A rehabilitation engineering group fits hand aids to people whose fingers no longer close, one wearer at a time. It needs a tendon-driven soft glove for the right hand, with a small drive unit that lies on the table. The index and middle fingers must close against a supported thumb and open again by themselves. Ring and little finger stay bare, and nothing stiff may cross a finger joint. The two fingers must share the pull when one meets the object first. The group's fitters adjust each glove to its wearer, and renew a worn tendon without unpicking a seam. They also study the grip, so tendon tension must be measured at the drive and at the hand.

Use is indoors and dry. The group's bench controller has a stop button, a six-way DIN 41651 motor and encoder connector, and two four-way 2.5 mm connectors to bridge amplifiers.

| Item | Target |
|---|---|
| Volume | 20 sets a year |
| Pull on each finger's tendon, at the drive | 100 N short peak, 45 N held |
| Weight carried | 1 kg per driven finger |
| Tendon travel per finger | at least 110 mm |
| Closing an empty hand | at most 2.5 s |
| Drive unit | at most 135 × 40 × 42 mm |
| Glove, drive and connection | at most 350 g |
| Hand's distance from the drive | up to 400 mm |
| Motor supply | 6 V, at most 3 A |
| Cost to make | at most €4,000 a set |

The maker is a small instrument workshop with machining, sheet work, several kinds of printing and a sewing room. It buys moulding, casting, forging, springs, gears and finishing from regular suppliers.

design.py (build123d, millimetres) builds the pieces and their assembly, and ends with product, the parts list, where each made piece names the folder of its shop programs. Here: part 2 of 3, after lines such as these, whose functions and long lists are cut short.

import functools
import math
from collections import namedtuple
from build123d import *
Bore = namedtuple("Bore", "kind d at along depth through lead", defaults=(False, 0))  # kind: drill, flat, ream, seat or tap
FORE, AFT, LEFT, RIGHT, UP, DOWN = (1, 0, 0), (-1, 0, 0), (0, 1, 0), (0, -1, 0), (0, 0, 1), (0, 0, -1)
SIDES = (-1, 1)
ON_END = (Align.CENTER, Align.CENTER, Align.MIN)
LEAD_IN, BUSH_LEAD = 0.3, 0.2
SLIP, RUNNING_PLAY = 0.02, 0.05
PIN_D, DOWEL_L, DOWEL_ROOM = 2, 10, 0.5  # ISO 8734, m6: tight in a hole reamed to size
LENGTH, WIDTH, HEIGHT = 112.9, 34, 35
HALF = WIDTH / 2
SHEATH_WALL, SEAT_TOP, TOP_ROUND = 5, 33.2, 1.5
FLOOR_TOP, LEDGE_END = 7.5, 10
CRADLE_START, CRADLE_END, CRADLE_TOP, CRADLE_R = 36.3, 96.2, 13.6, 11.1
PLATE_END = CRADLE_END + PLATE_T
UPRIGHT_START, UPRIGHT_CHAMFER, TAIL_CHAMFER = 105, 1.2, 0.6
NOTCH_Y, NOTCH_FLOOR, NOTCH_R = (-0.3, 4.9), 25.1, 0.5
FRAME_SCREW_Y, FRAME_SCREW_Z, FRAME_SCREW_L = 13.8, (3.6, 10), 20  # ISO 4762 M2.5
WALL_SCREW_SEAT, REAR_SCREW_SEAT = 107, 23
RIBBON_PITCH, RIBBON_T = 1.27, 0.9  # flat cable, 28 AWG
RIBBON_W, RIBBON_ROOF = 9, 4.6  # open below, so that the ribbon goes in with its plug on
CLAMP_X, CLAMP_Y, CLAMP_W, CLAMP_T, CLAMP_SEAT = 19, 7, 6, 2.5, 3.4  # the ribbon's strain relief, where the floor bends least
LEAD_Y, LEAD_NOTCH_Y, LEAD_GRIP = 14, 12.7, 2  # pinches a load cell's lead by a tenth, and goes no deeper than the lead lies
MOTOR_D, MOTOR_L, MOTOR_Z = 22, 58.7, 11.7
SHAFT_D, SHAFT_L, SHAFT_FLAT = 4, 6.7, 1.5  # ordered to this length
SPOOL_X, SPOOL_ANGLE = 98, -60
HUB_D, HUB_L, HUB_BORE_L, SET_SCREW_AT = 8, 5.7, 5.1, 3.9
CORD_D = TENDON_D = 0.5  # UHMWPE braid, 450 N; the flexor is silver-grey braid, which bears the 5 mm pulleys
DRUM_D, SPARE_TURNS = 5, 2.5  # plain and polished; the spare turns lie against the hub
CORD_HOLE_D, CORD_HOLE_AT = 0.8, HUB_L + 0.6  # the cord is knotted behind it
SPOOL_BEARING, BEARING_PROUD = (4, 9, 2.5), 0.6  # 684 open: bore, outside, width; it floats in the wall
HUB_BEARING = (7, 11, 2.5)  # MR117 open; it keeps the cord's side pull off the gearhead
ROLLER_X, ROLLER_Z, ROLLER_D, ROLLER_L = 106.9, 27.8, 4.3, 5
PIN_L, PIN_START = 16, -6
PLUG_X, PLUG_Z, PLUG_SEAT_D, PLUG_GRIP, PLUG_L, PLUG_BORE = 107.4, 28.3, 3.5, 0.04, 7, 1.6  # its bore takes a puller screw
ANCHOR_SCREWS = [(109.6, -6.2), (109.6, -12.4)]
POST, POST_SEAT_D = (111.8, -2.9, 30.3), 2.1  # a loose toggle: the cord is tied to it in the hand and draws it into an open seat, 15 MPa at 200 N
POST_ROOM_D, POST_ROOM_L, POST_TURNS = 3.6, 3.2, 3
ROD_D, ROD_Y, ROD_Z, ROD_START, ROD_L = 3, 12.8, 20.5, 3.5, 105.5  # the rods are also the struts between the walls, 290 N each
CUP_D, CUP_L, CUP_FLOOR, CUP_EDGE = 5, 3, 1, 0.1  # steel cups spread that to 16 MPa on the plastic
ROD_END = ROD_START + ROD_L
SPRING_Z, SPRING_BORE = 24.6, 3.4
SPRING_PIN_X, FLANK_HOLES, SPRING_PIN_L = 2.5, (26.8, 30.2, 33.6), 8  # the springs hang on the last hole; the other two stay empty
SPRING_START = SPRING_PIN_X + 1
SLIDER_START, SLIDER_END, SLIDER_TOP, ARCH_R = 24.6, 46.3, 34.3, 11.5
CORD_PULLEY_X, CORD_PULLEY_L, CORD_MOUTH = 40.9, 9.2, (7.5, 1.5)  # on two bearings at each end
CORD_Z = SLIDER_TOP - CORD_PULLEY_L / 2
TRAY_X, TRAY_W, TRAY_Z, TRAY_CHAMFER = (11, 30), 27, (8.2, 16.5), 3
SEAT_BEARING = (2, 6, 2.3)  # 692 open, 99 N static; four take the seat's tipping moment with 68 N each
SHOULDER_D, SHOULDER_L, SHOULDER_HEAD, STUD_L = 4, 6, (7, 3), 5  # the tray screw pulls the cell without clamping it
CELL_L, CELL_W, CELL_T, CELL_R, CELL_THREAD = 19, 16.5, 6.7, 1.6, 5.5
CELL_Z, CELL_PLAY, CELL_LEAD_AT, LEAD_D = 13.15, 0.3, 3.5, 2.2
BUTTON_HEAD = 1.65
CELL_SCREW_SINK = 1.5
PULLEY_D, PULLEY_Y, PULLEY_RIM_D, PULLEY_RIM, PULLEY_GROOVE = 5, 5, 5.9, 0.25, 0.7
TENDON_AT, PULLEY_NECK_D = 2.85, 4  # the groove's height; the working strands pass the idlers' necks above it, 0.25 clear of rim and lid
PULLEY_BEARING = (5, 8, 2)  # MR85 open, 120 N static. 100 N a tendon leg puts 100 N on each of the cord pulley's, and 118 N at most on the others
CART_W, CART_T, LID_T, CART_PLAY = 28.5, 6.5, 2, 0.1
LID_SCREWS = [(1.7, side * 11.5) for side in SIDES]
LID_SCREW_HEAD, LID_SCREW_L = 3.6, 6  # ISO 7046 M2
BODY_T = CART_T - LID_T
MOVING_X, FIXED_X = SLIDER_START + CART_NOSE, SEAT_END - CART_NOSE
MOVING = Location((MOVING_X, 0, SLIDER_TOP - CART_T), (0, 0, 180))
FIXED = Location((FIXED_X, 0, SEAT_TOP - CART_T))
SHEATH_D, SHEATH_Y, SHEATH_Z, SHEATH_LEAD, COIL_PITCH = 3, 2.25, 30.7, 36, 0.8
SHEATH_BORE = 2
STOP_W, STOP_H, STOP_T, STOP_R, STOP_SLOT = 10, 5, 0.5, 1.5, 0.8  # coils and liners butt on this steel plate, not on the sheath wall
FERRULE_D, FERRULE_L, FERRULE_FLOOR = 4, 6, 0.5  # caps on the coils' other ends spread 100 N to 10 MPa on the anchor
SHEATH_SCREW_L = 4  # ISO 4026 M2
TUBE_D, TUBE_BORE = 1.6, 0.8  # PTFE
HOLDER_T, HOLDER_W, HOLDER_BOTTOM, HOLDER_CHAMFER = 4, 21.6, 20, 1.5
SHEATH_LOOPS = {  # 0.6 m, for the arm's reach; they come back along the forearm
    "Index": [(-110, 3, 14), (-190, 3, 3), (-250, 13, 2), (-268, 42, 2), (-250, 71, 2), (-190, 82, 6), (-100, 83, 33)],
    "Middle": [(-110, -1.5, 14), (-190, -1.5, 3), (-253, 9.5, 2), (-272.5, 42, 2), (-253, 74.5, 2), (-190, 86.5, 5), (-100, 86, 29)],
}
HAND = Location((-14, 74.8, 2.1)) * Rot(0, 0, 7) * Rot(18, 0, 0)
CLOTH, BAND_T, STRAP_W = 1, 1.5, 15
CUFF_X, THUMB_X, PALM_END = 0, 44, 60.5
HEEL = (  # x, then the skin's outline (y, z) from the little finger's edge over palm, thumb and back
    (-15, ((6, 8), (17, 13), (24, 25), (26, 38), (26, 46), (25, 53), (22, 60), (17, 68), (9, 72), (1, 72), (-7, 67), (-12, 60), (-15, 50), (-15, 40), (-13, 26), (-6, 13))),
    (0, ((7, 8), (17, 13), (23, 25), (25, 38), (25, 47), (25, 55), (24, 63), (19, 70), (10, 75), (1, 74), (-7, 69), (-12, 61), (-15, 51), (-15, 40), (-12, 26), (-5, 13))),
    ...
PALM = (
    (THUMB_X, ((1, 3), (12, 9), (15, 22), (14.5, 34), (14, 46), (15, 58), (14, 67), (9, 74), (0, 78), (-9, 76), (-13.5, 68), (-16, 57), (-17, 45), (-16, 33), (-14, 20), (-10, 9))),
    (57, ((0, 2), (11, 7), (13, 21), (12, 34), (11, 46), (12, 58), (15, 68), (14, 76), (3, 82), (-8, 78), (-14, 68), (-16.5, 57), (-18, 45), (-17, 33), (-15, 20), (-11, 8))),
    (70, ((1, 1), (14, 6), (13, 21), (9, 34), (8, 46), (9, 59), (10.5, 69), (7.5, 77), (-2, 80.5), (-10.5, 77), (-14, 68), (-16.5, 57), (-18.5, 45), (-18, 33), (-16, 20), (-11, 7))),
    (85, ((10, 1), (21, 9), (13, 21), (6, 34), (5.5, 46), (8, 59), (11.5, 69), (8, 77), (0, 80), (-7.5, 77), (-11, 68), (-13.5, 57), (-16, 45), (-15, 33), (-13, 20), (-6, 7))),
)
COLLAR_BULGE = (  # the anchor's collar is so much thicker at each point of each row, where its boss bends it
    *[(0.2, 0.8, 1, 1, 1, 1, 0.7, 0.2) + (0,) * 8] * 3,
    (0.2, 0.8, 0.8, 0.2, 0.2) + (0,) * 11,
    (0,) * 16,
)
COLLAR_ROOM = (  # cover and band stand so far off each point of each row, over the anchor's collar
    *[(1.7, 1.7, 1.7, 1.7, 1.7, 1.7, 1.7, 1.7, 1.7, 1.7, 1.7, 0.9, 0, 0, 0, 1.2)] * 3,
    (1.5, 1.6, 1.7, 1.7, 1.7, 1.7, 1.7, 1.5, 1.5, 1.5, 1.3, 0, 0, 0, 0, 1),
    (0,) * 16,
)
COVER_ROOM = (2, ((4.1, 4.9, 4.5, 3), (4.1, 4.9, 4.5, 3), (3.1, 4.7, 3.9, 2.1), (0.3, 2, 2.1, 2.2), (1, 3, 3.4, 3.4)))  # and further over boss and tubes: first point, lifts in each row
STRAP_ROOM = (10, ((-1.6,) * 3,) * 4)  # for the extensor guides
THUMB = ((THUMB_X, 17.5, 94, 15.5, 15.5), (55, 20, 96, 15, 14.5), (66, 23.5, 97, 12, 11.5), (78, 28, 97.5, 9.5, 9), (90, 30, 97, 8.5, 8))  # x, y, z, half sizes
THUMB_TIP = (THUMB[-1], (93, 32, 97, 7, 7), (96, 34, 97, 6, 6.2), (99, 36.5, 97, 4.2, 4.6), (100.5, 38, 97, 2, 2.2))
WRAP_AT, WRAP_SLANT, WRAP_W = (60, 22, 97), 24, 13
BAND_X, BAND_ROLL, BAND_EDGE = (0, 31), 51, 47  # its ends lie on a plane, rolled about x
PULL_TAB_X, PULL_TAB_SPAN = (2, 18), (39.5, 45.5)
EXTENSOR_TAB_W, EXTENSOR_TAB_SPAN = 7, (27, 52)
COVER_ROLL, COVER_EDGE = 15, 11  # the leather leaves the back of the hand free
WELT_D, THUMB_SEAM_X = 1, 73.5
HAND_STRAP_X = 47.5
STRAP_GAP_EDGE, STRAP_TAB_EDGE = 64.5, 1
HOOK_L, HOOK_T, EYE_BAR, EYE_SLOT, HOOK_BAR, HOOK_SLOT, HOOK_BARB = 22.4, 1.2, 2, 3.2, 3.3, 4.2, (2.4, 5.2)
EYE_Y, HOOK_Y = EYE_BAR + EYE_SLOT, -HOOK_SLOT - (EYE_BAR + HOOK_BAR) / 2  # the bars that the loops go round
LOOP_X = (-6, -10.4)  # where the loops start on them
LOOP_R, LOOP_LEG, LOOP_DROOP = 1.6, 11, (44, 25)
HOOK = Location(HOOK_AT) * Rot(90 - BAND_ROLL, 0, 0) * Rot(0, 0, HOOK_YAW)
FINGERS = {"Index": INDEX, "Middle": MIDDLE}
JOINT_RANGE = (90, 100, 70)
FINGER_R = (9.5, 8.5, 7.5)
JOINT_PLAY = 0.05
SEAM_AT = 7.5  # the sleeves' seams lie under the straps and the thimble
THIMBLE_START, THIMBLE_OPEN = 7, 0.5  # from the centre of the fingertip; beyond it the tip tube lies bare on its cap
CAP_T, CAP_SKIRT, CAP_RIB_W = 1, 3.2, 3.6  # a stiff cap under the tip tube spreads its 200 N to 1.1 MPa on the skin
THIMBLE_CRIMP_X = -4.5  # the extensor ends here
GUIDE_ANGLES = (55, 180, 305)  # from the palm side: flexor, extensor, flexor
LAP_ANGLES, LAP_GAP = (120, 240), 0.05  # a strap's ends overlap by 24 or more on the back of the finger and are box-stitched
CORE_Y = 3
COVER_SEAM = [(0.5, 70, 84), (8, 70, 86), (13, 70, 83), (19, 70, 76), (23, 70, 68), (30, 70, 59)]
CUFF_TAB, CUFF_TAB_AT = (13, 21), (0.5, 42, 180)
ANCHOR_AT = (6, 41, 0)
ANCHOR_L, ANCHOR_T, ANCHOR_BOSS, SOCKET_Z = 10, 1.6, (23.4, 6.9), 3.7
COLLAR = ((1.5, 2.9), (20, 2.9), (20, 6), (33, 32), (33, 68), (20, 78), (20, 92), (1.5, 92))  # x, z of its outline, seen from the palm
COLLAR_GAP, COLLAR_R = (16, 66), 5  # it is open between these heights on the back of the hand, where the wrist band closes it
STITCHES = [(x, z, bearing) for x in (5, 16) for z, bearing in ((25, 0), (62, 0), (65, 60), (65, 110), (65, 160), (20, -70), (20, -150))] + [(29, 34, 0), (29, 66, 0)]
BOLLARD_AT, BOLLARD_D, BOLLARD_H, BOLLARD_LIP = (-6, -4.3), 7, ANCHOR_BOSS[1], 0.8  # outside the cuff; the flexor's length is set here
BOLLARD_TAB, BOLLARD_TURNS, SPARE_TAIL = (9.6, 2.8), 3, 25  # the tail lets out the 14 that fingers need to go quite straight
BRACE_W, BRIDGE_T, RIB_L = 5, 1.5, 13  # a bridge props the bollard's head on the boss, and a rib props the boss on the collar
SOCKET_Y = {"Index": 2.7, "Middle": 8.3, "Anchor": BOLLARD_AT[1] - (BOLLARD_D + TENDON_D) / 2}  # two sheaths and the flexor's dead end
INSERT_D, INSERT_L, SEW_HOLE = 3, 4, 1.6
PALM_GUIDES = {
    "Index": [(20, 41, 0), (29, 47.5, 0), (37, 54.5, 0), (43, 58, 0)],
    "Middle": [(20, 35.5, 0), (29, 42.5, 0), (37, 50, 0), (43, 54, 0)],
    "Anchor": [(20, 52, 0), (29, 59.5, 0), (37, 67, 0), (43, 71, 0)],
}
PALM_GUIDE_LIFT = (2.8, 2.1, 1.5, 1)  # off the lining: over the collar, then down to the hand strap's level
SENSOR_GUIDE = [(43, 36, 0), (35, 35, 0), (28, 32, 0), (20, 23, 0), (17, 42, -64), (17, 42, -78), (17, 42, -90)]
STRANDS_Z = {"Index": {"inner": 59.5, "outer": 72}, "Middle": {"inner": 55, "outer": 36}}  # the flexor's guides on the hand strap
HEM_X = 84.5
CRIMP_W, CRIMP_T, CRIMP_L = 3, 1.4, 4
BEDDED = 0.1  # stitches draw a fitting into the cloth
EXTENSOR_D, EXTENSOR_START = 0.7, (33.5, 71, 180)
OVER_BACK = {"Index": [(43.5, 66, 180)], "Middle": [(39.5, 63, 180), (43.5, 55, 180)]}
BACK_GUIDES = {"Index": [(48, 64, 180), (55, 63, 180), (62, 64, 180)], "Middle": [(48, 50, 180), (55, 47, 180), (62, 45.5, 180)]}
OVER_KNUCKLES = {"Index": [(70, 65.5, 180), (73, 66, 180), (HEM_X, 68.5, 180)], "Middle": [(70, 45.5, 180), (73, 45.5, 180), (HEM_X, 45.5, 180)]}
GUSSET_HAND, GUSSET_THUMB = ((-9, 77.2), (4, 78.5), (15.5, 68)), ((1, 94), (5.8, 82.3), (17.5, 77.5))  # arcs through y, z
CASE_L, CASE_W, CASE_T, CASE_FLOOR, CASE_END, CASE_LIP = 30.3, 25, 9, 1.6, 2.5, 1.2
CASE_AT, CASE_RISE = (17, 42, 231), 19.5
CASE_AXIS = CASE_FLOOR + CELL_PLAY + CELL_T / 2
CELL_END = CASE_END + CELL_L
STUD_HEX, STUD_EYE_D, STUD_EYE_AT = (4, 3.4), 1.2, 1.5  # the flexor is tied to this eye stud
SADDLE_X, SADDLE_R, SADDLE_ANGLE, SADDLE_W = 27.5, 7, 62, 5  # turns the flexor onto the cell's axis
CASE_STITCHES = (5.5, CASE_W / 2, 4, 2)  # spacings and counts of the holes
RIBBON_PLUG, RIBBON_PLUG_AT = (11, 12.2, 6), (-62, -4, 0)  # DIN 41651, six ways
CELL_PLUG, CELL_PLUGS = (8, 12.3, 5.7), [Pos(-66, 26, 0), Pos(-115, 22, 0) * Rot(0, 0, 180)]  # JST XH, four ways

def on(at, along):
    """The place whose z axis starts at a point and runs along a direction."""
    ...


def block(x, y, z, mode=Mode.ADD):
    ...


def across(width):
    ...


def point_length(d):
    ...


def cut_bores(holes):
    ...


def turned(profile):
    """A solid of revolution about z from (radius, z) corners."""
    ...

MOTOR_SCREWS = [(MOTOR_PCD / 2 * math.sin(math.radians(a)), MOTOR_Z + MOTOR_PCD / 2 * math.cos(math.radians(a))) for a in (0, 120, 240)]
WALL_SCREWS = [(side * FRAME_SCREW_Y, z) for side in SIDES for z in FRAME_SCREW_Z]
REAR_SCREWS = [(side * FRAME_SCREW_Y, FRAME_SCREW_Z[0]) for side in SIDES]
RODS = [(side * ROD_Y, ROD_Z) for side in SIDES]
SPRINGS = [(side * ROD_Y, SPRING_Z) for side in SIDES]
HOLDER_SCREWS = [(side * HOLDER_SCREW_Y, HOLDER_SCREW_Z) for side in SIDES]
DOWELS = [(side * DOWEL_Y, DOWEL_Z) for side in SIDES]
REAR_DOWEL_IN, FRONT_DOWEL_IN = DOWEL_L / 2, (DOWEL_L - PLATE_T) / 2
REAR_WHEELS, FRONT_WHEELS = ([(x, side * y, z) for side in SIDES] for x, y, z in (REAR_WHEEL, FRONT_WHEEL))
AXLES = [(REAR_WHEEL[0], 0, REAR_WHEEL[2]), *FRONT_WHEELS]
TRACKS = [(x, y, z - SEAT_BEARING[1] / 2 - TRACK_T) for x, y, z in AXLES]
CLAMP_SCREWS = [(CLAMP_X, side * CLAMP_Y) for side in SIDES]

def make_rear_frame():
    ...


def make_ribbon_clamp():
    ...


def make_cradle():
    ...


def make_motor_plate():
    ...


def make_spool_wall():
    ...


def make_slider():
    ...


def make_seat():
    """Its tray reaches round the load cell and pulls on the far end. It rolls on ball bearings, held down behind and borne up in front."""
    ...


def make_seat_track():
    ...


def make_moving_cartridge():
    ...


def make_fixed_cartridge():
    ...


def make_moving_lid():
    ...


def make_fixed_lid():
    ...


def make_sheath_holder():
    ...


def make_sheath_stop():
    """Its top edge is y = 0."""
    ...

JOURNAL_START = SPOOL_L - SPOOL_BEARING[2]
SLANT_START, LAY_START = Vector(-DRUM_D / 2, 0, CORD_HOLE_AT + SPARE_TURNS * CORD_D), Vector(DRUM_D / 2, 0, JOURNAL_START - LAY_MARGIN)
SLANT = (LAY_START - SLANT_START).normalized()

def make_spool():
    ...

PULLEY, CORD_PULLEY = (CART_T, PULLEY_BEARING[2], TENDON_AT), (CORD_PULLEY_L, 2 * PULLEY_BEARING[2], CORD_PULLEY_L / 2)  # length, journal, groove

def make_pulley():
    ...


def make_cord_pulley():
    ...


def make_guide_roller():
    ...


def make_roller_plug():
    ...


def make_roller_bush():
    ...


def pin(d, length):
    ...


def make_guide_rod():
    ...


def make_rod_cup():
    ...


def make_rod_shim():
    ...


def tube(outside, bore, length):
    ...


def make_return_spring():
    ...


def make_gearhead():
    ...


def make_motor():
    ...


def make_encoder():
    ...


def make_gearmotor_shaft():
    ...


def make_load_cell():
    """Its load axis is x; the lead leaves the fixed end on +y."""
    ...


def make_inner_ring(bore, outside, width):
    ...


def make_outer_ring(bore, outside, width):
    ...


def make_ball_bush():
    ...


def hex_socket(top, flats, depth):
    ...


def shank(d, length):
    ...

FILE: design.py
def make_cap_screw(d, length):  # ISO 4762
    head, key = {2: (3.8, 1.5), 2.5: (4.5, 2), 3: (5.5, 2.5)}[d]
    with BuildPart() as screw:
        add(turned([*shank(d, length), (d / 2, 0), (head / 2, 0), (head / 2, 0.9 * d), (head / 2 - 0.1 * d, d), (0, d)]))
        hex_socket(d, key, 0.55 * d)
    return screw.part


def make_button_screw(length):  # ISO 7380 M3
    with BuildPart() as screw:
        with BuildSketch(Plane.XZ):
            with BuildLine():
                Polyline((1.3, BUTTON_HEAD), (0, BUTTON_HEAD), *shank(3, length), (1.5, 0), (2.85, 0), (2.85, 0.3))
                RadiusArc((2.85, 0.3), (1.3, BUTTON_HEAD), -3)
            make_face()
        revolve(axis=Axis.Z)
        hex_socket(BUTTON_HEAD, 2, 1.1)
    return screw.part


def make_shoulder_screw():  # M3
    head, height = SHOULDER_HEAD
    with BuildPart() as screw:
        add(turned([*shank(3, SHOULDER_L + STUD_L), (1.5, -SHOULDER_L), (SHOULDER_D / 2, -SHOULDER_L), (SHOULDER_D / 2, 0),
                    (head / 2, 0), (head / 2, height - LEAD_IN), (head / 2 - LEAD_IN, height), (0, height)]))
        hex_socket(height, 2, 2)
    return screw.part


def make_stud_terminal():  # M3, with an eye
    flats, height = STUD_HEX
    with BuildPart() as stud:
        with BuildSketch():
            RegularPolygon(flats / 2, 6, major_radius=False)
        extrude(amount=height)
        fillet(stud.edges().group_by(Axis.Z)[-1], 2 * LEAD_IN)
        add(turned([*shank(3, STUD_L), (1.5, 0), (0, 0)]))
        cut_bores([Bore("drill", STUD_EYE_D, (0, side * flats / 2, STUD_EYE_AT), (0, -side, 0), flats / 2, True, LEAD_IN) for side in SIDES])
    return stud.part


def make_set_screw(d, length):  # ISO 4026
    with BuildPart() as screw:
        add(turned([*shank(d, length), (d / 2, 0), (0, 0)]))
        hex_socket(0, {2: 0.9, 2.5: 1.3}[d], 1.2)
    return screw.part


def make_lid_screw():
    with BuildPart() as screw:
        add(turned([*shank(2, LID_SCREW_L), (1, 1 - LID_SCREW_HEAD / 2), (LID_SCREW_HEAD / 2, 0), (0, 0)]))
        with PolarLocations(0, 2, angular_range=180):
            Box(1.7, 0.45, 1.6, mode=Mode.SUBTRACT)
    return screw.part


def make_plug(size, pitch, ways, rows):
    """A keyed socket housing; the lead enters at x = 0."""
    length, width, height = size
    with BuildPart() as plug:
        block((-length, 0), across(width), (0, height))
        block((-length, -length / 3), across(3.6), (height, height + 0.8))
        with Locations((-length, 0, height / 2)), Locations(Plane.YZ), GridLocations(pitch, pitch, ways, rows):
            Box(1, 1, length, mode=Mode.SUBTRACT)
    return plug.part


def stand_off(rows, k, i, out):
    """Point i of row k, standing off the skin by out."""
    x, points = rows[k]
    (x0, before), (x1, after) = rows[max(k - 1, 0)], rows[min(k + 1, len(rows) - 1)]
    tangent = Vector(0, *points[(i + 1) % len(points)]) - Vector(0, *points[i - 1])
    normal = tangent.cross(Vector(FORE)).normalized()
    slope = (Vector(0, *after[i]) - Vector(0, *before[i])).dot(normal) / (x1 - x0)
    return Vector(x, *points[i]) + normal * out * math.hypot(1, slope)


def outline(rows, k, out):
    ring = [stand_off(rows, k, i, out) for i in range(len(rows[k][1]))]
    return Face(Wire([Edge.make_spline(ring, periodic=True, parameters=list(range(len(ring) + 1)))]))


def lofted(sections):
    with BuildPart() as body:
        loft(sections)
    return body.part


@functools.cache
def last(rows, out=0):
    """The hand's shape with so much cloth on it."""
    return lofted([outline(rows, k, out) for k in range(len(rows))])


def raised(rows, first, lifts):
    return tuple((x, tuple((y + dict(enumerate(row, first)).get(i, 0), z) for i, (y, z) in enumerate(points))) for (x, points), row in zip(rows, lifts))


def swollen(rows, lifts):
    return tuple((rows[k][0], tuple(tuple(stand_off(rows, k, i, lift))[1:] for i, lift in enumerate(row))) for k, row in enumerate(lifts))


def ovals(rows):
    turns = [k * math.pi / 6 for k in range(12)]
    return tuple((x, tuple((y + a * math.cos(t), z + b * math.sin(t)) for t in turns)) for x, y, z, a, b in rows)


WHOLE, BACK = (-200, 200), (-200, -52)  # trims: none, and all but the back of the hand
BULGED = swollen(HEEL, COLLAR_BULGE)
COVERED, STRAPPED = raised(swollen(BULGED, COLLAR_ROOM), *COVER_ROOM), raised(PALM, *STRAP_ROOM)
ROLLED, COVER_PLANE = Rot(-BAND_ROLL, 0, 0), Rot(COVER_ROLL, 0, 0)
WRAP_PLANE = Location(WRAP_AT) * ROLLED * Rot(0, -WRAP_SLANT, 0)
COVER_OUT = 2 * CLOTH
BAND_OUT = COVER_OUT + BAND_T


def panel(inside, outside, x=WHOLE, y=WHOLE, z=WHOLE, frame=Location()):
    """Cloth between two lasts, trimmed to a box."""
    with BuildPart() as cloth:
        add(outside)
        add(inside, mode=Mode.SUBTRACT)
        with Locations(frame):  # hems and seams lie in planes
            block(x, y, z, Mode.INTERSECT)
    return cloth.part


def spot(body, x, z, bearing, lift=0):
    """The plane that touches a last where a ray leaves it, its x axis toward the fingers."""
    ray = Axis((x, CORE_Y, z), (0, math.cos(math.radians(bearing)), math.sin(math.radians(bearing))))
    point, normal = max(body.find_intersection_points(ray), key=lambda hit: hit[0].dot(ray.direction))
    return Plane(point + normal * lift, Vector(FORE) - normal * normal.X, normal)


def at(place, *point):
    return (place * Pos(*point)).position


def heading(place, *way):
    return at(place, *way) - place.position


def piped(path, outside, bore=0):
    with BuildPart() as pipe:
        with BuildSketch(Plane(path @ 0, z_dir=path % 0)):
            Circle(outside / 2)
            if bore:
                Circle(bore / 2, mode=Mode.SUBTRACT)
        sweep(path=path)
    return pipe.part


def phalanx(finger, k):
    """A phalanx's place in the hand: its origin on the joint, x along the bone."""
    place = Location(finger.knuckle) * Rot(0, 0, finger.angles[0])
    for length, angle in zip(finger.lengths[:k], finger.angles[1:]):
        place = place * Pos(length, 0, 0) * Rot(0, 0, angle)
    return place


def fingertip(finger):
    return phalanx(finger, 2) * Pos(finger.lengths[2] - FINGER_R[2], 0, 0)


def make_wrist():
    return last(HEEL)


def make_palm():
    with BuildPart() as palm:
        add(last(PALM))
        block((CUFF_X, PALM_END), WHOLE, WHOLE, Mode.INTERSECT)
    return palm.part


def make_thumb():
    with BuildPart() as thumb:
        add(last(ovals(THUMB)))
        add(last(ovals(THUMB_TIP)))
    return thumb.part


def make_bare_finger(rows):
    centres = [Vector(row[:3]) for row in rows]
    ways = [Vector(FORE), *(b - a for a, b in zip(centres, centres[2:])), centres[-1] - centres[-2]]
    rings = [(centre, way, row[3]) for centre, way, row in zip(centres, ways, rows)]
    end, way, r = rings[-1]
    rings += [(end + way.normalized() * r * math.sin(math.radians(a)), way, r * math.cos(math.radians(a))) for a in (25, 50, 70, 84)]
    return lofted([Face(Wire.make_circle(r, Plane(centre, way.cross(Vector(UP)), way))) for centre, way, r in rings])


def make_phalanx(finger, k):
    """Ball-ended, and hollowed where the next bone folds against it."""
    r, length = FINGER_R[k] - JOINT_PLAY, finger.lengths[k] - FINGER_R[2] * (k == 2)
    with BuildPart() as bone:
        with BuildSketch():
            SlotCenterPoint((length / 2, 0), (0, 0), 2 * r)
            split(bisect_by=Plane.XZ, keep=Keep.BOTTOM)
        revolve(axis=Axis.X)
        if k < 2:
            block((length - 4, 2 * length), WHOLE, WHOLE, Mode.SUBTRACT)
            with Locations((length, 0, 0)):
                Sphere(FINGER_R[k + 1], mode=Mode.SUBTRACT)
                with Locations(Rot(0, 0, JOINT_RANGE[k + 1]) * Rot(0, 90, 0)):
                    Cylinder(r + 3, length, align=ON_END, mode=Mode.SUBTRACT)
    return bone.part


@functools.cache
def finger_last(finger, out=0):
    """A finger with so much cloth on it, in the middle phalanx's coordinates."""
    (first, second, third), (_, bend, tip_bend), ease = finger.lengths, map(math.radians, finger.angles), 5

    def past(x):  # 0 before a joint, 1 beyond it
        return min(max((x + ease) / (2 * ease), 0), 1)

    def beyond(x):  # the distance beyond a joint, its corner rounded
        return x if x > ease else ease * past(x) ** 2

    start, end, rows = -first * math.cos(bend), second + (third - FINGER_R[2]) * math.cos(tip_bend), []
    for k in range(19):
        x = start + (end - start) * k / 18
        y = beyond(-x) * math.tan(bend) + beyond(x - second) * math.tan(tip_bend)
        slope = past(x - second) * math.tan(tip_bend) - past(-x) * math.tan(bend)
        r = out + FINGER_R[0] + past(x) * (FINGER_R[1] - FINGER_R[0]) + past(x - second) * (FINGER_R[2] - FINGER_R[1])
        rows.append((x, y, 0, r * math.hypot(1, slope), r))
    for a in map(math.radians, (25, 48, 68, 85)):
        rows.append((end + r * math.sin(a), y, 0, r * math.cos(a), r * math.cos(a)))
    return last(ovals(rows))


def make_finger_sleeve(finger, k):
    """The length of sleeve that spans joint k."""
    first, second, _ = finger.lengths
    lean = math.cos(math.radians(finger.angles[1]))
    seams = [WHOLE[0], (finger.straps[0] + SEAM_AT - first) * lean, finger.straps[1] + SEAM_AT, WHOLE[1]]
    return panel(finger_last(finger), finger_last(finger, CLOTH), x=seams[k:k + 2])


def make_cuff_panel():
    return panel(last(HEEL), last(HEEL, CLOTH), x=(CUFF_X, WHOLE[1]))


def make_hand_panel():
    return panel(last(PALM), last(PALM, CLOTH))


def make_palm_cover():
    return panel(last(COVERED, CLOTH), last(COVERED, COVER_OUT), (CUFF_X, WHOLE[1]), (COVER_EDGE, WHOLE[1]), frame=COVER_PLANE)


def make_thumb_sleeve():
    return panel(last(ovals(THUMB)), last(ovals(THUMB), CLOTH))


def make_web_gusset():
    """Closes the crotch between thumb and hand."""
    with BuildPart() as gusset:
        with BuildSketch():
            with BuildLine():
                hand, thumb = ThreePointArc(*GUSSET_HAND), ThreePointArc(*GUSSET_THUMB)
                Line(hand @ 0, thumb @ 0)
                Line(hand @ 1, thumb @ 1)
            make_face()
        extrude(amount=CLOTH, dir=UP)
    return gusset.part


def make_thumb_wrap():
    return panel(last(ovals(THUMB), CLOTH), last(ovals(THUMB), 2 * CLOTH), x=across(WRAP_W), frame=WRAP_PLANE)


def make_wrist_band():
    return panel(last(COVERED, COVER_OUT), last(COVERED, BAND_OUT), x=BAND_X, z=(WHOLE[0], BAND_EDGE), frame=ROLLED)


def make_band_tab():
    return panel(last(COVERED, BAND_OUT), last(COVERED, BAND_OUT + CLOTH), PULL_TAB_X, BACK, PULL_TAB_SPAN, ROLLED)


def make_extensor_tab():
    """Holds the extensor's crimp beside the wrist band."""
    return panel(last(COVERED, COVER_OUT), last(COVERED, COVER_OUT + CLOTH), (BAND_X[1], BAND_X[1] + EXTENSOR_TAB_W), BACK, EXTENSOR_TAB_SPAN, ROLLED)


HAND_STRAP_SPAN = (HAND_STRAP_X, HAND_STRAP_X + STRAP_W)


def make_hand_strap():
    return panel(last(STRAPPED, CLOTH), last(STRAPPED, 2 * CLOTH), HAND_STRAP_SPAN, (-STRAP_GAP_EDGE, WHOLE[1]), frame=ROLLED)


def make_strap_tab():
    return panel(last(STRAPPED, 2 * CLOTH), last(STRAPPED, 3 * CLOTH), HAND_STRAP_SPAN, z=(WHOLE[0], STRAP_TAB_EDGE), frame=ROLLED)


def make_cuff_tab():
    with BuildPart() as tab:
        with BuildSketch():
            SlotOverall(CUFF_TAB[1], CUFF_TAB[0], rotation=90)
        extrude(amount=CLOTH)
    return tab.part


def polar(radius, angle):
    return Vector(radius, 0).rotate(Axis.Z, angle)

def strap_runs(k):
    """A finger strap's inner face: where it starts, which way, and its straight lengths and (radius, angle) folds."""
    sleeve, layer = FINGER_R[k] + CLOTH, CLOTH + LAP_GAP
    crest, lap, (flexor, extensor, other) = sleeve + TUBE_D, sleeve + layer, GUIDE_ANGLES
    humps = [(angle, crest, CLOTH, sleeve) for angle in (extensor, other, flexor + 360)]  # angle, height, fold radius, radius beyond
    humps += [(LAP_ANGLES[0] + 360, lap + 2 * LAP_GAP, CLOTH, lap), (extensor + 360, crest + layer, CLOTH + layer, lap)]
    start = LAP_ANGLES[0] + math.degrees(CLOTH / sleeve)
    runs, reached, lying = [CLOTH], start, sleeve
    for angle, top, fold, beyond in humps:
        up, down = (math.degrees(math.acos((r - fold) / (top - fold))) for r in (lying, beyond))
        runs += [(lying, angle - up - reached), polar(top - fold, up).Y, (fold, up + down), polar(top - fold, down).Y]
        reached, lying = angle + down, beyond
    way = polar(1, start + 90)
    return polar(sleeve, start) - way * CLOTH, way, [*runs, (lying, LAP_ANGLES[1] + 360 - reached), CLOTH]


def make_finger_strap(k):
    """A closed hoop of webbing round the finger and its three guide tubes; z runs along the finger, x toward the palm."""
    start, first_way, runs = strap_runs(k)
    with BuildPart() as strap:
        with BuildSketch():
            with BuildLine():
                ends = []
                for out in (0, CLOTH):
                    first = start + first_way.cross(Vector(UP)) * out
                    point, way = first, first_way
                    for run in runs:
                        edge = JernArc(point, way, run[0] + out, run[1]) if isinstance(run, tuple) else Line(point, point + way * run)
                        point, way = edge @ 1, edge % 1
                    ends.append((first, point))
                for inner, outer in zip(*ends):
                    Line(inner, outer)
            make_face()
        extrude(amount=STRAP_W)
    return strap.part


def strap_place(finger, k):
    return phalanx(finger, k) * Plane.YZ.offset(finger.straps[k]).location


def guide_place(finger, k, angle):
    return strap_place(finger, k) * Pos(polar(FINGER_R[k] + CLOTH + TUBE_D / 2, angle))


def make_guide_tube():
    return tube(TUBE_D, TUBE_BORE, STRAP_W)


TIP_R = FINGER_R[2] + CLOTH
CAP_R = TIP_R + CAP_T
TIP_TUBE_R = CAP_R + TUBE_D / 2


def make_tip_cap():
    """A dome over the sleeve's end, with a grooved rib that beds the tip tube."""
    with BuildPart() as cap:
        with BuildSketch(Plane.XZ):
            SlotCenterPoint((-TIP_R, 0), (0, 0), 2 * TIP_TUBE_R)
        extrude(amount=CAP_RIB_W / 2, both=True)
        add(piped(tip_path(), TUBE_D), mode=Mode.SUBTRACT)
        for r, mode in ((CAP_R - LAP_GAP, Mode.ADD), (TIP_R, Mode.SUBTRACT)):
            with BuildSketch():
                SlotCenterPoint((-TIP_R, 0), (0, 0), 2 * r)
                split(bisect_by=Plane.XZ, keep=Keep.BOTTOM)
            revolve(axis=Axis.X, mode=mode)
        block((-CAP_SKIRT, WHOLE[1]), WHOLE, WHOLE, Mode.INTERSECT)
        with Locations(*[Pos(-SEW_HOLE / 2, 0, 0) * Rot(side * 45, 0, 0) for side in SIDES]):
            Cylinder(SEW_HOLE / 2, 2 * TIP_TUBE_R, mode=Mode.SUBTRACT)
    return cap.part


@functools.cache
def thimble_last(out=0):
    """It rises from the sleeve onto the cap, and goes round the tip tube at the sides."""
    stations = [(-THIMBLE_START + (THIMBLE_START + THIMBLE_OPEN) * k / 8, TIP_R + CAP_T * min(k / 4, 1)) for k in range(9)]
    return last(ovals([(x, 0, 0, *(math.sqrt(r**2 - max(x, 0) ** 2) for r in (pad + out, CAP_R + TUBE_D + out))) for x, pad in stations]))


def make_thimble():
    return panel(thimble_last(), thimble_last(CLOTH))


def tip_path():
    with BuildLine(Plane.XZ) as path:
        Line((-THIMBLE_START, -TIP_TUBE_R), (0, -TIP_TUBE_R))
        CenterArc((0, 0), TIP_TUBE_R, -90, 180)
        Line((0, TIP_TUBE_R), (-THIMBLE_START, TIP_TUBE_R))
    return path.wire()


def make_tip_tube():
    return piped(tip_path(), TUBE_D, TUBE_BORE)


def thimble_crimp_place(finger):
    return HAND * fingertip(finger) * spot(thimble_last(CLOTH), THIMBLE_CRIMP_X, 0, 180, CRIMP_T / 2 - BEDDED).location * Plane.YZ.offset(-CRIMP_L / 2).location


def make_hook():
    """One loop is sewn into its closed eye; the other slips over the barb of its open bar."""
    bend = HOOK_SLOT / 2 + HOOK_BAR
    with BuildPart() as hook:
        with BuildSketch(Plane.XY.offset(-HOOK_T / 2)):
            with Locations((HOOK_L / 2 - bend, -(EYE_BAR + HOOK_SLOT) / 2)):
                Circle(bend)
                Circle(HOOK_SLOT / 2, mode=Mode.SUBTRACT)
                Rectangle(bend, 2 * bend, align=(Align.MAX, Align.CENTER), mode=Mode.SUBTRACT)
            with Locations((LOOP_X[1], HOOK_Y - HOOK_BAR / 2)):
                RectangleRounded(2 * HOOK_BARB[0], HOOK_BARB[1], HOOK_BARB[0] - 0.1, align=(Align.CENTER, Align.MIN))
                Rectangle(*HOOK_BARB, align=Align.MIN, mode=Mode.SUBTRACT)
                Rectangle(HOOK_L / 2 - bend - LOOP_X[1], HOOK_BAR, align=Align.MIN)
            with Locations((0, EYE_Y / 2)):
                SlotOverall(HOOK_L, EYE_SLOT + 2 * EYE_BAR)
                SlotOverall(HOOK_L - 2 * EYE_BAR, EYE_SLOT, mode=Mode.SUBTRACT)
        extrude(amount=HOOK_T)
    return hook.part


LOOP_CLOSE = math.floor(math.degrees(math.atan(LOOP_R / LOOP_LEG)))
LOOPS = [HOOK * Pos(x + STRAP_W / 2, y, 0) * Rot(0, 0, turn) * Rot(-droop, 0, 0) * Plane.YZ.offset(-STRAP_W / 2).location
         for x, y, turn, droop in zip(LOOP_X, (EYE_Y, HOOK_Y), (0, 180), LOOP_DROOP)]


def make_strap_loop():
    """Webbing folded round a bar of the hook; the bar runs along z and the legs toward x."""
    with BuildPart() as loop:
        with BuildSketch():
            with BuildLine():
                ends = []
                for r in (LOOP_R, LOOP_R + CLOTH):
                    fold = CenterArc((0, 0), r, 90 - LOOP_CLOSE, 180 + 2 * LOOP_CLOSE)
                    ends.append([PolarLine(fold @ 0, LOOP_LEG, -LOOP_CLOSE) @ 1, PolarLine(fold @ 1, LOOP_LEG, LOOP_CLOSE) @ 1])
                for inner, outer in zip(*ends):
                    Line(inner, outer)
            make_face()
        extrude(amount=STRAP_W)
    return loop.part


LINING = last(HEEL, CLOTH)
COVER = last(COVERED, COVER_OUT)
BAND = last(COVERED, BAND_OUT)
ANCHOR = spot(LINING, *ANCHOR_AT).location * Pos(-ANCHOR_L / 2, 0, 0)
CASE = spot(BAND, *CASE_AT).location * Rot(0, 0, -90) * Pos(-CASE_RISE, 0, 0)
STUD = CASE * Plane((CELL_END, 0, CASE_AXIS), LEFT, FORE).location
SHEATH_SIDE = {"Index": 1, "Middle": -1}
BOLLARD = ANCHOR * Pos(*BOLLARD_AT)
ANCHOR_BORES = [
    *[Bore("drill", FERRULE_D + RUNNING_PLAY, at(ANCHOR, 0, SOCKET_Y[name], SOCKET_Z), heading(ANCHOR, *FORE), FERRULE_L, False, LEAD_IN) for name in FINGERS],
    *[Bore("drill", TUBE_D, at(ANCHOR, ANCHOR_L, y, SOCKET_Z), heading(ANCHOR, *AFT), ANCHOR_L, True) for y in SOCKET_Y.values()],
]
INSERT_BORES = [Bore("flat", INSERT_D, at(BOLLARD, 0, 0, BOLLARD_H), heading(BOLLARD, *DOWN), INSERT_L + 1)]


def make_cover_welt():
    return piped(Edge.make_spline([spot(COVER, *where, WELT_D / 2 - BEDDED).origin for where in COVER_SEAM]), WELT_D)


def make_thumb_welt():
    ring = section(last(ovals(THUMB), CLOTH + WELT_D / 2 - BEDDED), Plane.YZ.offset(THUMB_SEAM_X)).wire()
    return piped(Edge.make_spline([ring @ (k / 16) for k in range(16)] + [ring @ 0.995]), WELT_D)


def make_insert():  # M2, heat-set
    return turned([(1, -INSERT_L), (INSERT_D / 2, -INSERT_L), (INSERT_D / 2, 0), (1, 0)])


def make_sheath_anchor():
    """A collar round the heel of the hand, between lining and leather; the wrist band draws it shut across the back.

    Both sheaths and the flexor's dead end drive it toward the fingers, with 350 N at most. It wedges on the base of the thumb and the
    edge of the hand, which are wider than it is; the stitches only keep it in the glove. It is printed with x upright, so that its layers run round the hand.
    """
    r, (width, height) = BOLLARD_D / 2, ANCHOR_BOSS
    with BuildPart() as anchor:
        add(last(BULGED, CLOTH + ANCHOR_T))
        with BuildSketch(Plane.XZ) as plan:
            Polygon(*COLLAR, align=None)
            fillet(plan.vertices().sort_by(Axis.Y)[2:-2], COLLAR_R)
        extrude(amount=WHOLE[1], both=True, mode=Mode.INTERSECT)
        with BuildSketch(Plane(ANCHOR * Plane.YZ.location)):  # boss
            RectangleRounded(width, 2 * height, height - SOCKET_Z)
        extrude(amount=ANCHOR_L)
        with BuildSketch(Plane(BOLLARD)):
            SlotCenterPoint((-BOLLARD_AT[0] / 2, 0), (0, 0), BOLLARD_TAB[0])
        extrude(amount=BOLLARD_TAB[1])
        with Locations(BOLLARD):
            add(turned([(0, ANCHOR_T), (r, ANCHOR_T), (r, BOLLARD_H - 2 * BOLLARD_LIP), (r + BOLLARD_LIP, BOLLARD_H - BOLLARD_LIP), (r + BOLLARD_LIP, BOLLARD_H), (0, BOLLARD_H)]))
        with BuildSketch(Plane(ANCHOR * Pos(0, BOLLARD_AT[1]) * Plane.XZ.location)):  # bridge and rib
            with Locations((0, height)):
                Rectangle(-BOLLARD_AT[0], BRIDGE_T, align=Align.MAX)
            Polygon((ANCHOR_L, 0), (ANCHOR_L + RIB_L, 0), (ANCHOR_L, height), align=None)
        extrude(amount=BRACE_W / 2, both=True)
        add(LINING, mode=Mode.SUBTRACT)
        with Locations(*[spot(LINING, *stitch) for stitch in STITCHES]):
            Cylinder(SEW_HOLE / 2, 3 * ANCHOR_T, mode=Mode.SUBTRACT)
        cut_bores(ANCHOR_BORES + INSERT_BORES)
        block(WHOLE, (WHOLE[0], CORE_Y), COLLAR_GAP, Mode.SUBTRACT)
        block((COLLAR[1][0], WHOLE[1]), (WHOLE[0], CORE_Y), WHOLE, Mode.SUBTRACT)
    return anchor.part


def make_sensor_case():
    with BuildPart() as case:
        block((0, CASE_L), across(CASE_W), (0, CASE_T))
        fillet(case.edges().filter_by(Axis.Z), 1)
        block((CASE_END, CASE_L - CASE_LIP), across(CELL_W + 2 * CELL_PLAY), (CASE_FLOOR, CASE_T), Mode.SUBTRACT)
        for inner, outer, width, mode in ((0, SADDLE_R + TUBE_D / 4, SADDLE_W, Mode.ADD), (SADDLE_R - TUBE_D / 2, SADDLE_R + TUBE_D, TUBE_D + CELL_PLAY, Mode.SUBTRACT)):
            with BuildSketch(Plane.XZ):  # the saddle, then its groove
                with Locations((SADDLE_X, CASE_AXIS - SADDLE_R)):
                    Circle(outer)
                    if inner:
                        Circle(inner, mode=Mode.SUBTRACT)
                with Locations((SADDLE_X, 0)):
                    Rectangle(CASE_L, CASE_T, align=Align.MIN, mode=Mode.INTERSECT)
            extrude(amount=width / 2, both=True, mode=mode)
        with Locations((CASE_END + CELL_LEAD_AT, -CASE_W / 2, CASE_AXIS - LEAD_D / 2)):  # the lead is pressed into this slot
            Box(LEAD_GRIP, CASE_W / 2, CASE_T, align=ON_END, mode=Mode.SUBTRACT)
        with Locations((CASE_L / 2, 0, 0)), GridLocations(*CASE_STITCHES):
            Hole(SEW_HOLE / 2)
        cut_bores([Bore("drill", 3.4, (0, 0, CASE_AXIS), FORE, CASE_END, True)])
    return case.part


def palm_guide_path(name):
    start = at(ANCHOR, ANCHOR_L, SOCKET_Y[name], SOCKET_Z)
    points = [spot(LINING, *where, lift + TUBE_D / 2).origin for where, lift in zip(PALM_GUIDES[name], PALM_GUIDE_LIFT)]
    return Edge.make_spline([start, *points], [heading(ANCHOR, *FORE), points[-1] - points[-2]])


def back_guide_path(name):
    return Edge.make_spline([spot(last(PALM, CLOTH), *where, TUBE_D / 2).origin for where in BACK_GUIDES[name]])


def strap_guide_path(name, strand):
    stations = (HAND_STRAP_X + STRAP_W * k / 2 for k in range(3))
    return Edge.make_spline([spot(last(STRAPPED, 2 * CLOTH), x, STRANDS_Z[name][strand], 0, TUBE_D / 2 - BEDDED).origin for x in stations])


def sensor_guide_path():
    points = [spot(COVER if k == 0 else BAND, *where, TUBE_D / 2).origin for k, where in enumerate(SENSOR_GUIDE)]
    saddle = CASE * Plane.XZ.location * Pos(SADDLE_X, CASE_AXIS - SADDLE_R)
    bend = Edge.make_three_point_arc(*[at(saddle, polar(SADDLE_R, 90 - SADDLE_ANGLE * k / 2)) for k in (2, 1, 0)])
    return Wire([Edge.make_spline([*points, bend @ 0], [points[1] - points[0], bend % 0]), bend])


def sheath_path(name):
    """From the end of the straight lead at the actuator to the mouth of the anchor."""
    y, place = SHEATH_SIDE[name] * SHEATH_Y, HAND * ANCHOR
    return Edge.make_spline([(-SHEATH_LEAD, y, SHEATH_Z), *SHEATH_LOOPS[name], at(place, 0, SOCKET_Y[name], SOCKET_Z)], [AFT, heading(place, *FORE)])


def sheath_run(name, start, reach):
    loop = sheath_path(name)
    lead = Edge.make_line((start, SHEATH_SIDE[name] * SHEATH_Y, SHEATH_Z), loop @ 0)
    return Wire([lead, loop, Edge.make_line(loop @ 1, loop @ 1 + (loop % 1) * reach)])


def make_sheath(name):
    r, bore, turns = SHEATH_D / 2, SHEATH_BORE / 2, int((SHEATH_LEAD - HOLDER_T - 1) / COIL_PITCH)
    end = HOLDER_T + turns * COIL_PITCH
    coils = [(r - dip, HOLDER_T + (k + part) * COIL_PITCH) for k in range(turns) for dip, part in ((0, 0.2), (0.25, 0.5), (0, 0.8))]
    with BuildPart() as sheath:
        with Locations(on((0, SHEATH_SIDE[name] * SHEATH_Y, SHEATH_Z), AFT)):
            add(turned([(bore, STOP_T), (r, STOP_T), *coils, (r - 0.25, end), (bore + 0.1, end), (bore, end - 0.2)]))
        add(piped(sheath_run(name, -end, FERRULE_L - FERRULE_FLOOR), SHEATH_D, 2 * bore))
    return sheath.part


def make_liner(name):
    return piped(sheath_run(name, -STOP_T, ANCHOR_L), TUBE_D, TUBE_BORE)


def make_ferrule():
    r, bore, hole, depth = FERRULE_D / 2, SHEATH_D / 2, (TUBE_D + RUNNING_PLAY) / 2, FERRULE_L - FERRULE_FLOOR
    apex = FERRULE_L + point_length(FERRULE_D + RUNNING_PLAY)  # its nose seats on the socket's cone
    return turned([(bore, 0), (r, 0), (r, apex - point_length(2 * r)), (hole, apex - point_length(2 * hole)), (hole, depth), (bore, depth)])


def make_crimp():
    with BuildPart() as crimp:
        with BuildSketch():
            SlotOverall(CRIMP_W, CRIMP_T)
            SlotOverall(2 * EXTENSOR_D, EXTENSOR_D, mode=Mode.SUBTRACT)
        extrude(amount=CRIMP_L)
    return crimp.part


LINKS = ("base", "mid", "end")


def mark(body, place, point, way):
    return [body, list(at(place, *point)), list(heading(place, *way).normalized())]


def wrap(body, place, radius, angles):
    """Marks of a line that runs round a place's z axis."""
    turn = math.copysign(90, angles[-1] - angles[0])
    return [mark(body, place, polar(radius, a), polar(1, a + turn)) for a in angles]


def follow(path, count, place=HAND):
    return [mark("frame", place, path @ (k / count), path % (k / count)) for k in range(count + 1)]


def borne(before, points, after, bodies):
    """Marks of a bare line that lies on the glove between two other marks."""
    run = [Vector(before[1]), *[at(HAND, point) for point in points], Vector(after[1])]
    return [mark(body, Location(), b, (c - b).normalized() + (b - a).normalized()) for body, a, b, c in zip(bodies, run, run[1:], run[2:])]


def over_palm(name, strand, after):
    """Through a guide on the hand strap, then free across the knuckle."""
    guide = follow(strap_guide_path(name, strand), 2)
    return guide + borne(guide[-1], [spot(last(PALM, CLOTH), HEM_X, STRANDS_Z[name][strand], 0, TENDON_D).origin], after, after[:1])


def backward(marks):
    return [[body, point, [-v for v in way]] for body, point, way in reversed(marks)]


def through_straps(name, angle):
    return [mark(f"{name.lower()} {LINKS[k]}", HAND * guide_place(FINGERS[name], k, angle), (0, 0, z), UP) for k in (0, 1) for z in (0, STRAP_W)]


def coil(place, radius, pitch, angles):
    """Marks of a helix about a place's z axis."""
    return [mark("frame", place * Pos(0, 0, pitch * (a - angles[0]) / 360), polar(radius, a), polar(1, a + 90)) for a in angles]


def dead_end():
    """Through its tube to the cuff, round the bollard beneath its bridge, over the lip and under the clamp screw; the spare tail is tucked into the cuff."""
    bollard = HAND * BOLLARD * Rot(180, 0, 0)
    top, lip = bollard * Pos(0, 0, -BOLLARD_H - TENDON_D / 2), BOLLARD_D / 2 + BOLLARD_LIP + TENDON_D / 2
    beside = ANCHOR_BOSS[0] / 2 + BOLLARD_AT[1] + TUBE_D
    return [
        *backward(follow(palm_guide_path("Anchor"), 6)),
        *coil(bollard * Pos(0, 0, -SOCKET_Z), (BOLLARD_D + TENDON_D) / 2, -TENDON_D, range(90, 360 * BOLLARD_TURNS + 91, 45)),
        *coil(top * Pos(0, 0, 2 * BOLLARD_LIP), lip, -8 * BOLLARD_LIP, range(135, 226, 45)),
        *wrap("frame", top, 1 + TENDON_D, range(-45, 406, 90)),
        mark("frame", top, (0, beside - 1, 1), (1, 1, 0.5)),
        mark("frame", top, (SPARE_TAIL - beside, beside + 1, 2), FORE),
    ]


def sensor_end():
    """Over the saddle, through the stud's eye and into a knot round its own standing part."""
    stud, side, top = HAND * STUD, (STUD_HEX[0] + TENDON_D) / 2, STUD_HEX[1] + TENDON_D
    return [
        *follow(sensor_guide_path(), 30),
        mark("frame", stud, (0, 0, top + TENDON_D), DOWN),
        mark("frame", stud, (0, -side, top - 1), DOWN),
        *[mark("frame", stud, (0, y, STUD_EYE_AT + LEAD_IN), LEFT) for y in across(STUD_HEX[0] - 1)],
        mark("frame", stud, (0, side, top - 1), UP),
        *coil(stud * Pos(0, 0, top), TENDON_D, TENDON_D, range(90, 1171, 90)),
    ]


def flexor_leg(name, anchorage):
    """Half of the flexor: from behind a fixed pulley, round a moving one, through the sheath, round the finger and to its anchorage."""
    side, radius, end = SHEATH_SIDE[name], (PULLEY_D + TENDON_D) / 2, f"{name.lower()} end"
    tip = HAND * fingertip(FINGERS[name]) * Rot(90 * side, 0, 0)
    guide, inner, outer = follow(palm_guide_path(name), 6), through_straps(name, -side * GUIDE_ANGLES[0]), through_straps(name, side * GUIDE_ANGLES[0])
    return [
        *wrap("frame", Pos(FIXED_X, side * PULLEY_Y, SEAT_TOP - CART_T + TENDON_AT), radius, (180 * side, 90 * side)),
        *wrap("slider", Pos(MOVING_X, side * PULLEY_Y, SLIDER_TOP - CART_T + TENDON_AT), radius, (90 * side, 0, -90 * side)),
        mark("frame", Location(), (0, side * SHEATH_Y, SHEATH_Z), AFT),
        *follow(sheath_path(name), 40, Location()),
        *guide,
        *over_palm(name, "inner", inner[0]),
        *inner,
        mark(end, tip, (-THIMBLE_START, -TIP_TUBE_R, 0), FORE),
        *wrap(end, tip, TIP_TUBE_R, range(-90, 91, 45)),
        mark(end, tip, (-THIMBLE_START, TIP_TUBE_R, 0), AFT),
        *backward(over_palm(name, "outer", outer[0]) + outer),
        *anchorage,
    ]


def extensor_run(name, crimp):
    # Clear elastomer line, bar-tacked to the thimble, stopped there by a crimp and set to 2 N. Closing the finger stretches it by 29 mm, and it opens the finger again
    finger, lift = FINGERS[name], CLOTH + EXTENSOR_D
    start, guide, straps = mark("frame", crimp, (0, 0, CRIMP_L), UP), follow(back_guide_path(name), 2), through_straps(name, GUIDE_ANGLES[1])
    back = borne(start, [spot(LINING, *where, EXTENSOR_D).origin for where in OVER_BACK[name]], guide[0], ["frame"] * 2)
    knuckle = borne(guide[-1], [spot(last(PALM, CLOTH), *where, EXTENSOR_D).origin for where in OVER_KNUCKLES[name]], straps[0], ["frame", *straps[0][:1] * 2])
    joints = [mark(f"{name.lower()} {LINKS[k]}", HAND * phalanx(finger, k) * Rot(0, 0, -finger.angles[k] / 2), (0, -FINGER_R[k - 1] - lift, 0), FORE) for k in (1, 2)]
    end = [mark(f"{name.lower()} end", thimble_crimp_place(finger), (0, 0, z), UP) for z in (0, CRIMP_L)]
    return [start, *back, *guide, *knuckle, *straps[:2], joints[0], *straps[2:], joints[1], *end]


def motor_cord():
    """From the drum's cross hole by the spare turns and the slant hole to the working turns, over the roller, round the slider's pulley, round the post, through a knot and to the cord screws."""
    drum, pulley, post, screw = (DRUM_D + CORD_D) / 2, (PULLEY_D + CORD_D) / 2, (PIN_D + CORD_D) / 2, 1 + CORD_D
    hole = Plane((SPOOL_X + CORD_HOLE_AT, 0, MOTOR_Z), UP, FORE).location
    lay = hole * Pos(0, 0, LAY_START.Z - CORD_HOLE_AT)
    slant = hole * Rot(0, 0, SPOOL_ANGLE) * Pos(0, 0, -CORD_HOLE_AT)
    knot = Pos(LENGTH + 2 * CORD_D, POST[1], POST[2] + post)
    return [
        mark("spool", hole, (0, 0, 0), polar(1, SPOOL_ANGLE)),
        *coil(hole, drum, CORD_D, range(SPOOL_ANGLE + 10, SPOOL_ANGLE + int(360 * SPARE_TURNS), 55)),
        *[mark("frame", slant, end, SLANT) for end in (SLANT_START, LAY_START)],
        *coil(lay, drum, -CORD_D, range(SPOOL_ANGLE + 10, 271, 40)),
        *wrap("frame", Plane((ROLLER_X, drum, ROLLER_Z), FORE, RIGHT).location, (ROLLER_D + CORD_D) / 2, (0, 90)),
        *wrap("slider", Pos(CORD_PULLEY_X, 0, CORD_Z), pulley, (90, 180, 270)),
        *coil(Plane((*POST[:2], CORD_Z), FORE, DOWN).location, post, -CORD_D, range(-90, 360 * POST_TURNS, 90)),
        *coil(knot, CORD_D, CORD_D, range(-90, 721, 90)),
        mark("frame", Location(), (LENGTH - TAIL_CHAMFER, ANCHOR_SCREWS[0][1] + screw, HEIGHT + CORD_D / 2), AFT),
        *wrap("frame", Pos(*ANCHOR_SCREWS[0], HEIGHT + CORD_D / 2), screw, (90, 180)),
        *wrap("frame", Pos(*ANCHOR_SCREWS[1], HEIGHT + CORD_D / 2), screw, (180, 270, 360, 450)),
    ]


def wrist_lead():
    """From the wrist cell to the sheaths, tied along them, and to its plug beside the actuator's."""
    beside = backward(follow(sheath_path("Index"), 20, Pos(0, 0, SHEATH_D)))
    return [*[mark("frame", HAND * CASE, (CASE_END + CELL_LEAD_AT, -y / 2, CASE_AXIS), RIGHT) for y in (CELL_W, CASE_W + 2)],
            *beside[5:-5], mark("frame", CELL_PLUGS[1], (0, 0, CELL_PLUG[2] / 2), AFT)]


def ribbon_core(k):
    y, z, rear = (k - 2.5) * RIBBON_PITCH, RIBBON_ROOF - RIBBON_T / 2, CRADLE_END - MOTOR_L
    points = [((rear, y, z), AFT), ((LEDGE_END, y, z), AFT), ((0, y, z), AFT), ((-30, y + 6, 3), (-1, 0.1, -0.05))]
    return [*[mark("frame", Location(), *point) for point in points], mark("frame", Location(RIBBON_PLUG_AT), (0, y, RIBBON_PLUG[2] / 2), AFT)]


if __name__ == "__main__":
    motor_place = Plane((CRADLE_END, 0, MOTOR_Z), UP, FORE).location
    spool_place = motor_place * Pos(0, 0, SPOOL_X - CRADLE_END) * Rot(0, 0, SPOOL_ANGLE)
    roller_place = on((ROLLER_X, (sum(NOTCH_Y) - ROLLER_L) / 2, ROLLER_Z), LEFT)
    pulley_places = [place * Pos(0, side * PULLEY_Y, 0) for place in (MOVING, FIXED) for side in SIDES]
    pulley_seats = [place * Pos(0, 0, z) for place in pulley_places for z in (0, BODY_T)]
    cord_pulley_place = Pos(CORD_PULLEY_X, 0, SLIDER_TOP - CORD_PULLEY_L)
    pulley_seats += [cord_pulley_place * Pos(0, 0, end + z) for end in (0, CORD_PULLEY_L - CORD_PULLEY[1]) for z in (0, PULLEY_BEARING[2])]
    wheel_places = [on(where, LEFT) * Pos(0, 0, -SEAT_BEARING[2] / 2) for where in REAR_WHEELS + FRONT_WHEELS]
    case_place = HAND * CASE
    crimp_places = [
        HAND * spot(COVER, *EXTENSOR_START, -CLOTH / 2).location * Plane.YZ.offset(-CRIMP_L / 2).location,
        *[thimble_crimp_place(finger) for finger in FINGERS.values()],
    ]
    sheath_screw_places = [on((-HOLDER_T / 2, side * SHEATH_Y, SHEATH_Z - SHEATH_D / 2 - SHEATH_SCREW_L), DOWN) for side in SIDES]
    bollard_top = HAND * BOLLARD * Pos(0, 0, BOLLARD_H)
    guide_places = [HAND * guide_place(finger, k, angle) for finger in FINGERS.values() for k in (0, 1) for angle in GUIDE_ANGLES]

    rod, spring, ball_bush, pulley, load_cell = make_guide_rod(), make_return_spring(), make_ball_bush(), make_pulley(), make_load_cell()
    pulley_inner, pulley_outer = make_inner_ring(*PULLEY_BEARING), make_outer_ring(*PULLEY_BEARING)
    wheel_inner, wheel_outer, track, dowel = make_inner_ring(*SEAT_BEARING), make_outer_ring(*SEAT_BEARING), make_seat_track(), pin(PIN_D, DOWEL_L)
    rod_cup, rod_shim, ferrule, sheath_screw = make_rod_cup(), make_rod_shim(), make_ferrule(), make_set_screw(2, SHEATH_SCREW_L)
    frame_screw, small_screw, anchor_screw = make_cap_screw(2.5, FRAME_SCREW_L), make_cap_screw(2, 8), make_cap_screw(2, 6)

    lid_screw, spring_pin, tip_cap = make_lid_screw(), make_set_screw(2, SPRING_PIN_L), make_tip_cap()
    base_strap, middle_strap, thimble, strap_loop = make_finger_strap(0), make_finger_strap(1), make_thimble(), make_strap_loop()
    guide_tube, tip_tube, crimp, cell_plug = make_guide_tube(), make_tip_tube(), make_crimp(), make_plug(CELL_PLUG, 2.5, 4, 1)

    assembly = Compound(children=[
        Location() * make_rear_frame(),  # Rear frame-1
        Location() * make_cradle(),  # Cradle-1
        Location() * make_motor_plate(),  # Motor plate-1
        Location() * make_spool_wall(),  # Spool wall-1
        Location() * make_seat(),  # Seat-1
        Location() * make_slider(),  # Slider-1
        Location() * make_sheath_holder(),  # Sheath holder-1
        Plane((-STOP_T, 0, SEAT_TOP), LEFT, FORE).location * make_sheath_stop(),  # Sheath stop-1
        motor_place * make_gearhead(),  # Gearhead-1
        motor_place * make_motor(),  # Motor-1
        motor_place * make_encoder(),  # Encoder-1
        motor_place * Rot(0, 0, SPOOL_ANGLE) * make_gearmotor_shaft(),  # Gearmotor shaft-1
        spool_place * make_spool(),  # Spool-1
        spool_place * on((HUB_D / 2, 0, SET_SCREW_AT), FORE) * make_set_screw(2.5, HUB_D / 2 - SHAFT_FLAT),  # Spool set screw-1
        spool_place * Pos(0, 0, JOURNAL_START) * make_inner_ring(*SPOOL_BEARING),  # Spool bearing inner-1
        spool_place * Pos(0, 0, JOURNAL_START) * make_outer_ring(*SPOOL_BEARING),  # Spool bearing outer-1
        spool_place * make_inner_ring(*HUB_BEARING),  # Hub bearing inner-1
        spool_place * make_outer_ring(*HUB_BEARING),  # Hub bearing outer-1
        roller_place * make_guide_roller(),  # Guide roller-1
        roller_place * make_roller_bush(),  # Roller bush-1
        on((ROLLER_X, PIN_START, ROLLER_Z), LEFT) * pin(PIN_D, PIN_L),  # Roller pin-1
        on((PLUG_X, HALF, PLUG_Z), RIGHT) * make_roller_plug(),  # Roller plug-1
        Pos(*POST[:2], HEIGHT - DOWEL_L) * dowel,  # Cord post-1
        *[on((x, *where), FORE) * dowel for x in (CRADLE_START - REAR_DOWEL_IN, CRADLE_END - FRONT_DOWEL_IN) for where in DOWELS],  # Frame dowel
        *[on((ROD_START, *where), FORE) * rod for where in RODS],  # Guide rod
        *[on((x, *where), way) * rod_cup for x, way in ((ROD_START - CUP_FLOOR, FORE), (ROD_END + CUP_FLOOR, AFT)) for where in RODS],  # Rod cup
        *[on((ROD_END + CUP_FLOOR, *where), FORE) * rod_shim for where in RODS],  # Rod shim
        *[on(where, LEFT) * Pos(0, 0, -DOWEL_L / 2) * dowel for where in AXLES],  # Seat axle
        *[place * wheel_inner for place in wheel_places],  # Seat bearing inner
        *[place * wheel_outer for place in wheel_places],  # Seat bearing outer
        *[Pos(where) * track for where in TRACKS],  # Seat track
        Location() * make_ribbon_clamp(),  # Ribbon clamp-1
        *[on((*where, CLAMP_SEAT - CLAMP_T), DOWN) * lid_screw for where in CLAMP_SCREWS],  # Clamp screw
        *[on((SLIDER_END, *where), AFT) * ball_bush for where in RODS],  # Ball bush
        *[on((SPRING_START, *where), FORE) * spring for where in SPRINGS],  # Return spring
        *[on((x, side * HALF, SPRING_Z), (0, side, 0)) * spring_pin for x in (SPRING_PIN_X, FLANK_HOLES[-1]) for side in SIDES],  # Spring screw
        MOVING * make_moving_cartridge(),  # Moving cartridge-1
        MOVING * make_moving_lid(),  # Moving lid-1
        FIXED * make_fixed_cartridge(),  # Fixed cartridge-1
        FIXED * make_fixed_lid(),  # Fixed lid-1
        *[place * Pos(*where, CART_T) * lid_screw for place in (MOVING, FIXED) for where in LID_SCREWS],  # Lid screw
        *[place * pulley for place in pulley_places],  # Pulley
        cord_pulley_place * make_cord_pulley(),  # Cord pulley-1
        *[place * pulley_inner for place in pulley_seats],  # Pulley bearing inner
        *[place * pulley_outer for place in pulley_seats],  # Pulley bearing outer
        Pos(SHEATH_WALL, 0, CELL_Z) * load_cell,  # Load cell-1
        on((CELL_SCREW_SINK, 0, CELL_Z), AFT) * make_button_screw(8),  # Cell screw-1
        on((TRAY_X[1], 0, CELL_Z), FORE) * make_shoulder_screw(),  # Tray screw-1
        *[on((REAR_SCREW_SEAT, *where), AFT) * frame_screw for where in REAR_SCREWS],  # Frame screw
        *[on((WALL_SCREW_SEAT, *where), FORE) * frame_screw for where in WALL_SCREWS],  # Frame screw
        *[on((PLATE_END, *where), FORE) * small_screw for where in MOTOR_SCREWS],  # Motor screw
        *[on((-HOLDER_T, *where), AFT) * small_screw for where in HOLDER_SCREWS],  # Holder screw
        *[Pos(*where, HEIGHT + CORD_D) * anchor_screw for where in ANCHOR_SCREWS],  # Cord screw
        Location() * make_sheath("Index"),  # Index sheath-1
        Location() * make_sheath("Middle"),  # Middle sheath-1
        *[place * sheath_screw for place in sheath_screw_places],  # Sheath screw
        Location() * make_liner("Index"),  # Index liner-1
        Location() * make_liner("Middle"),  # Middle liner-1
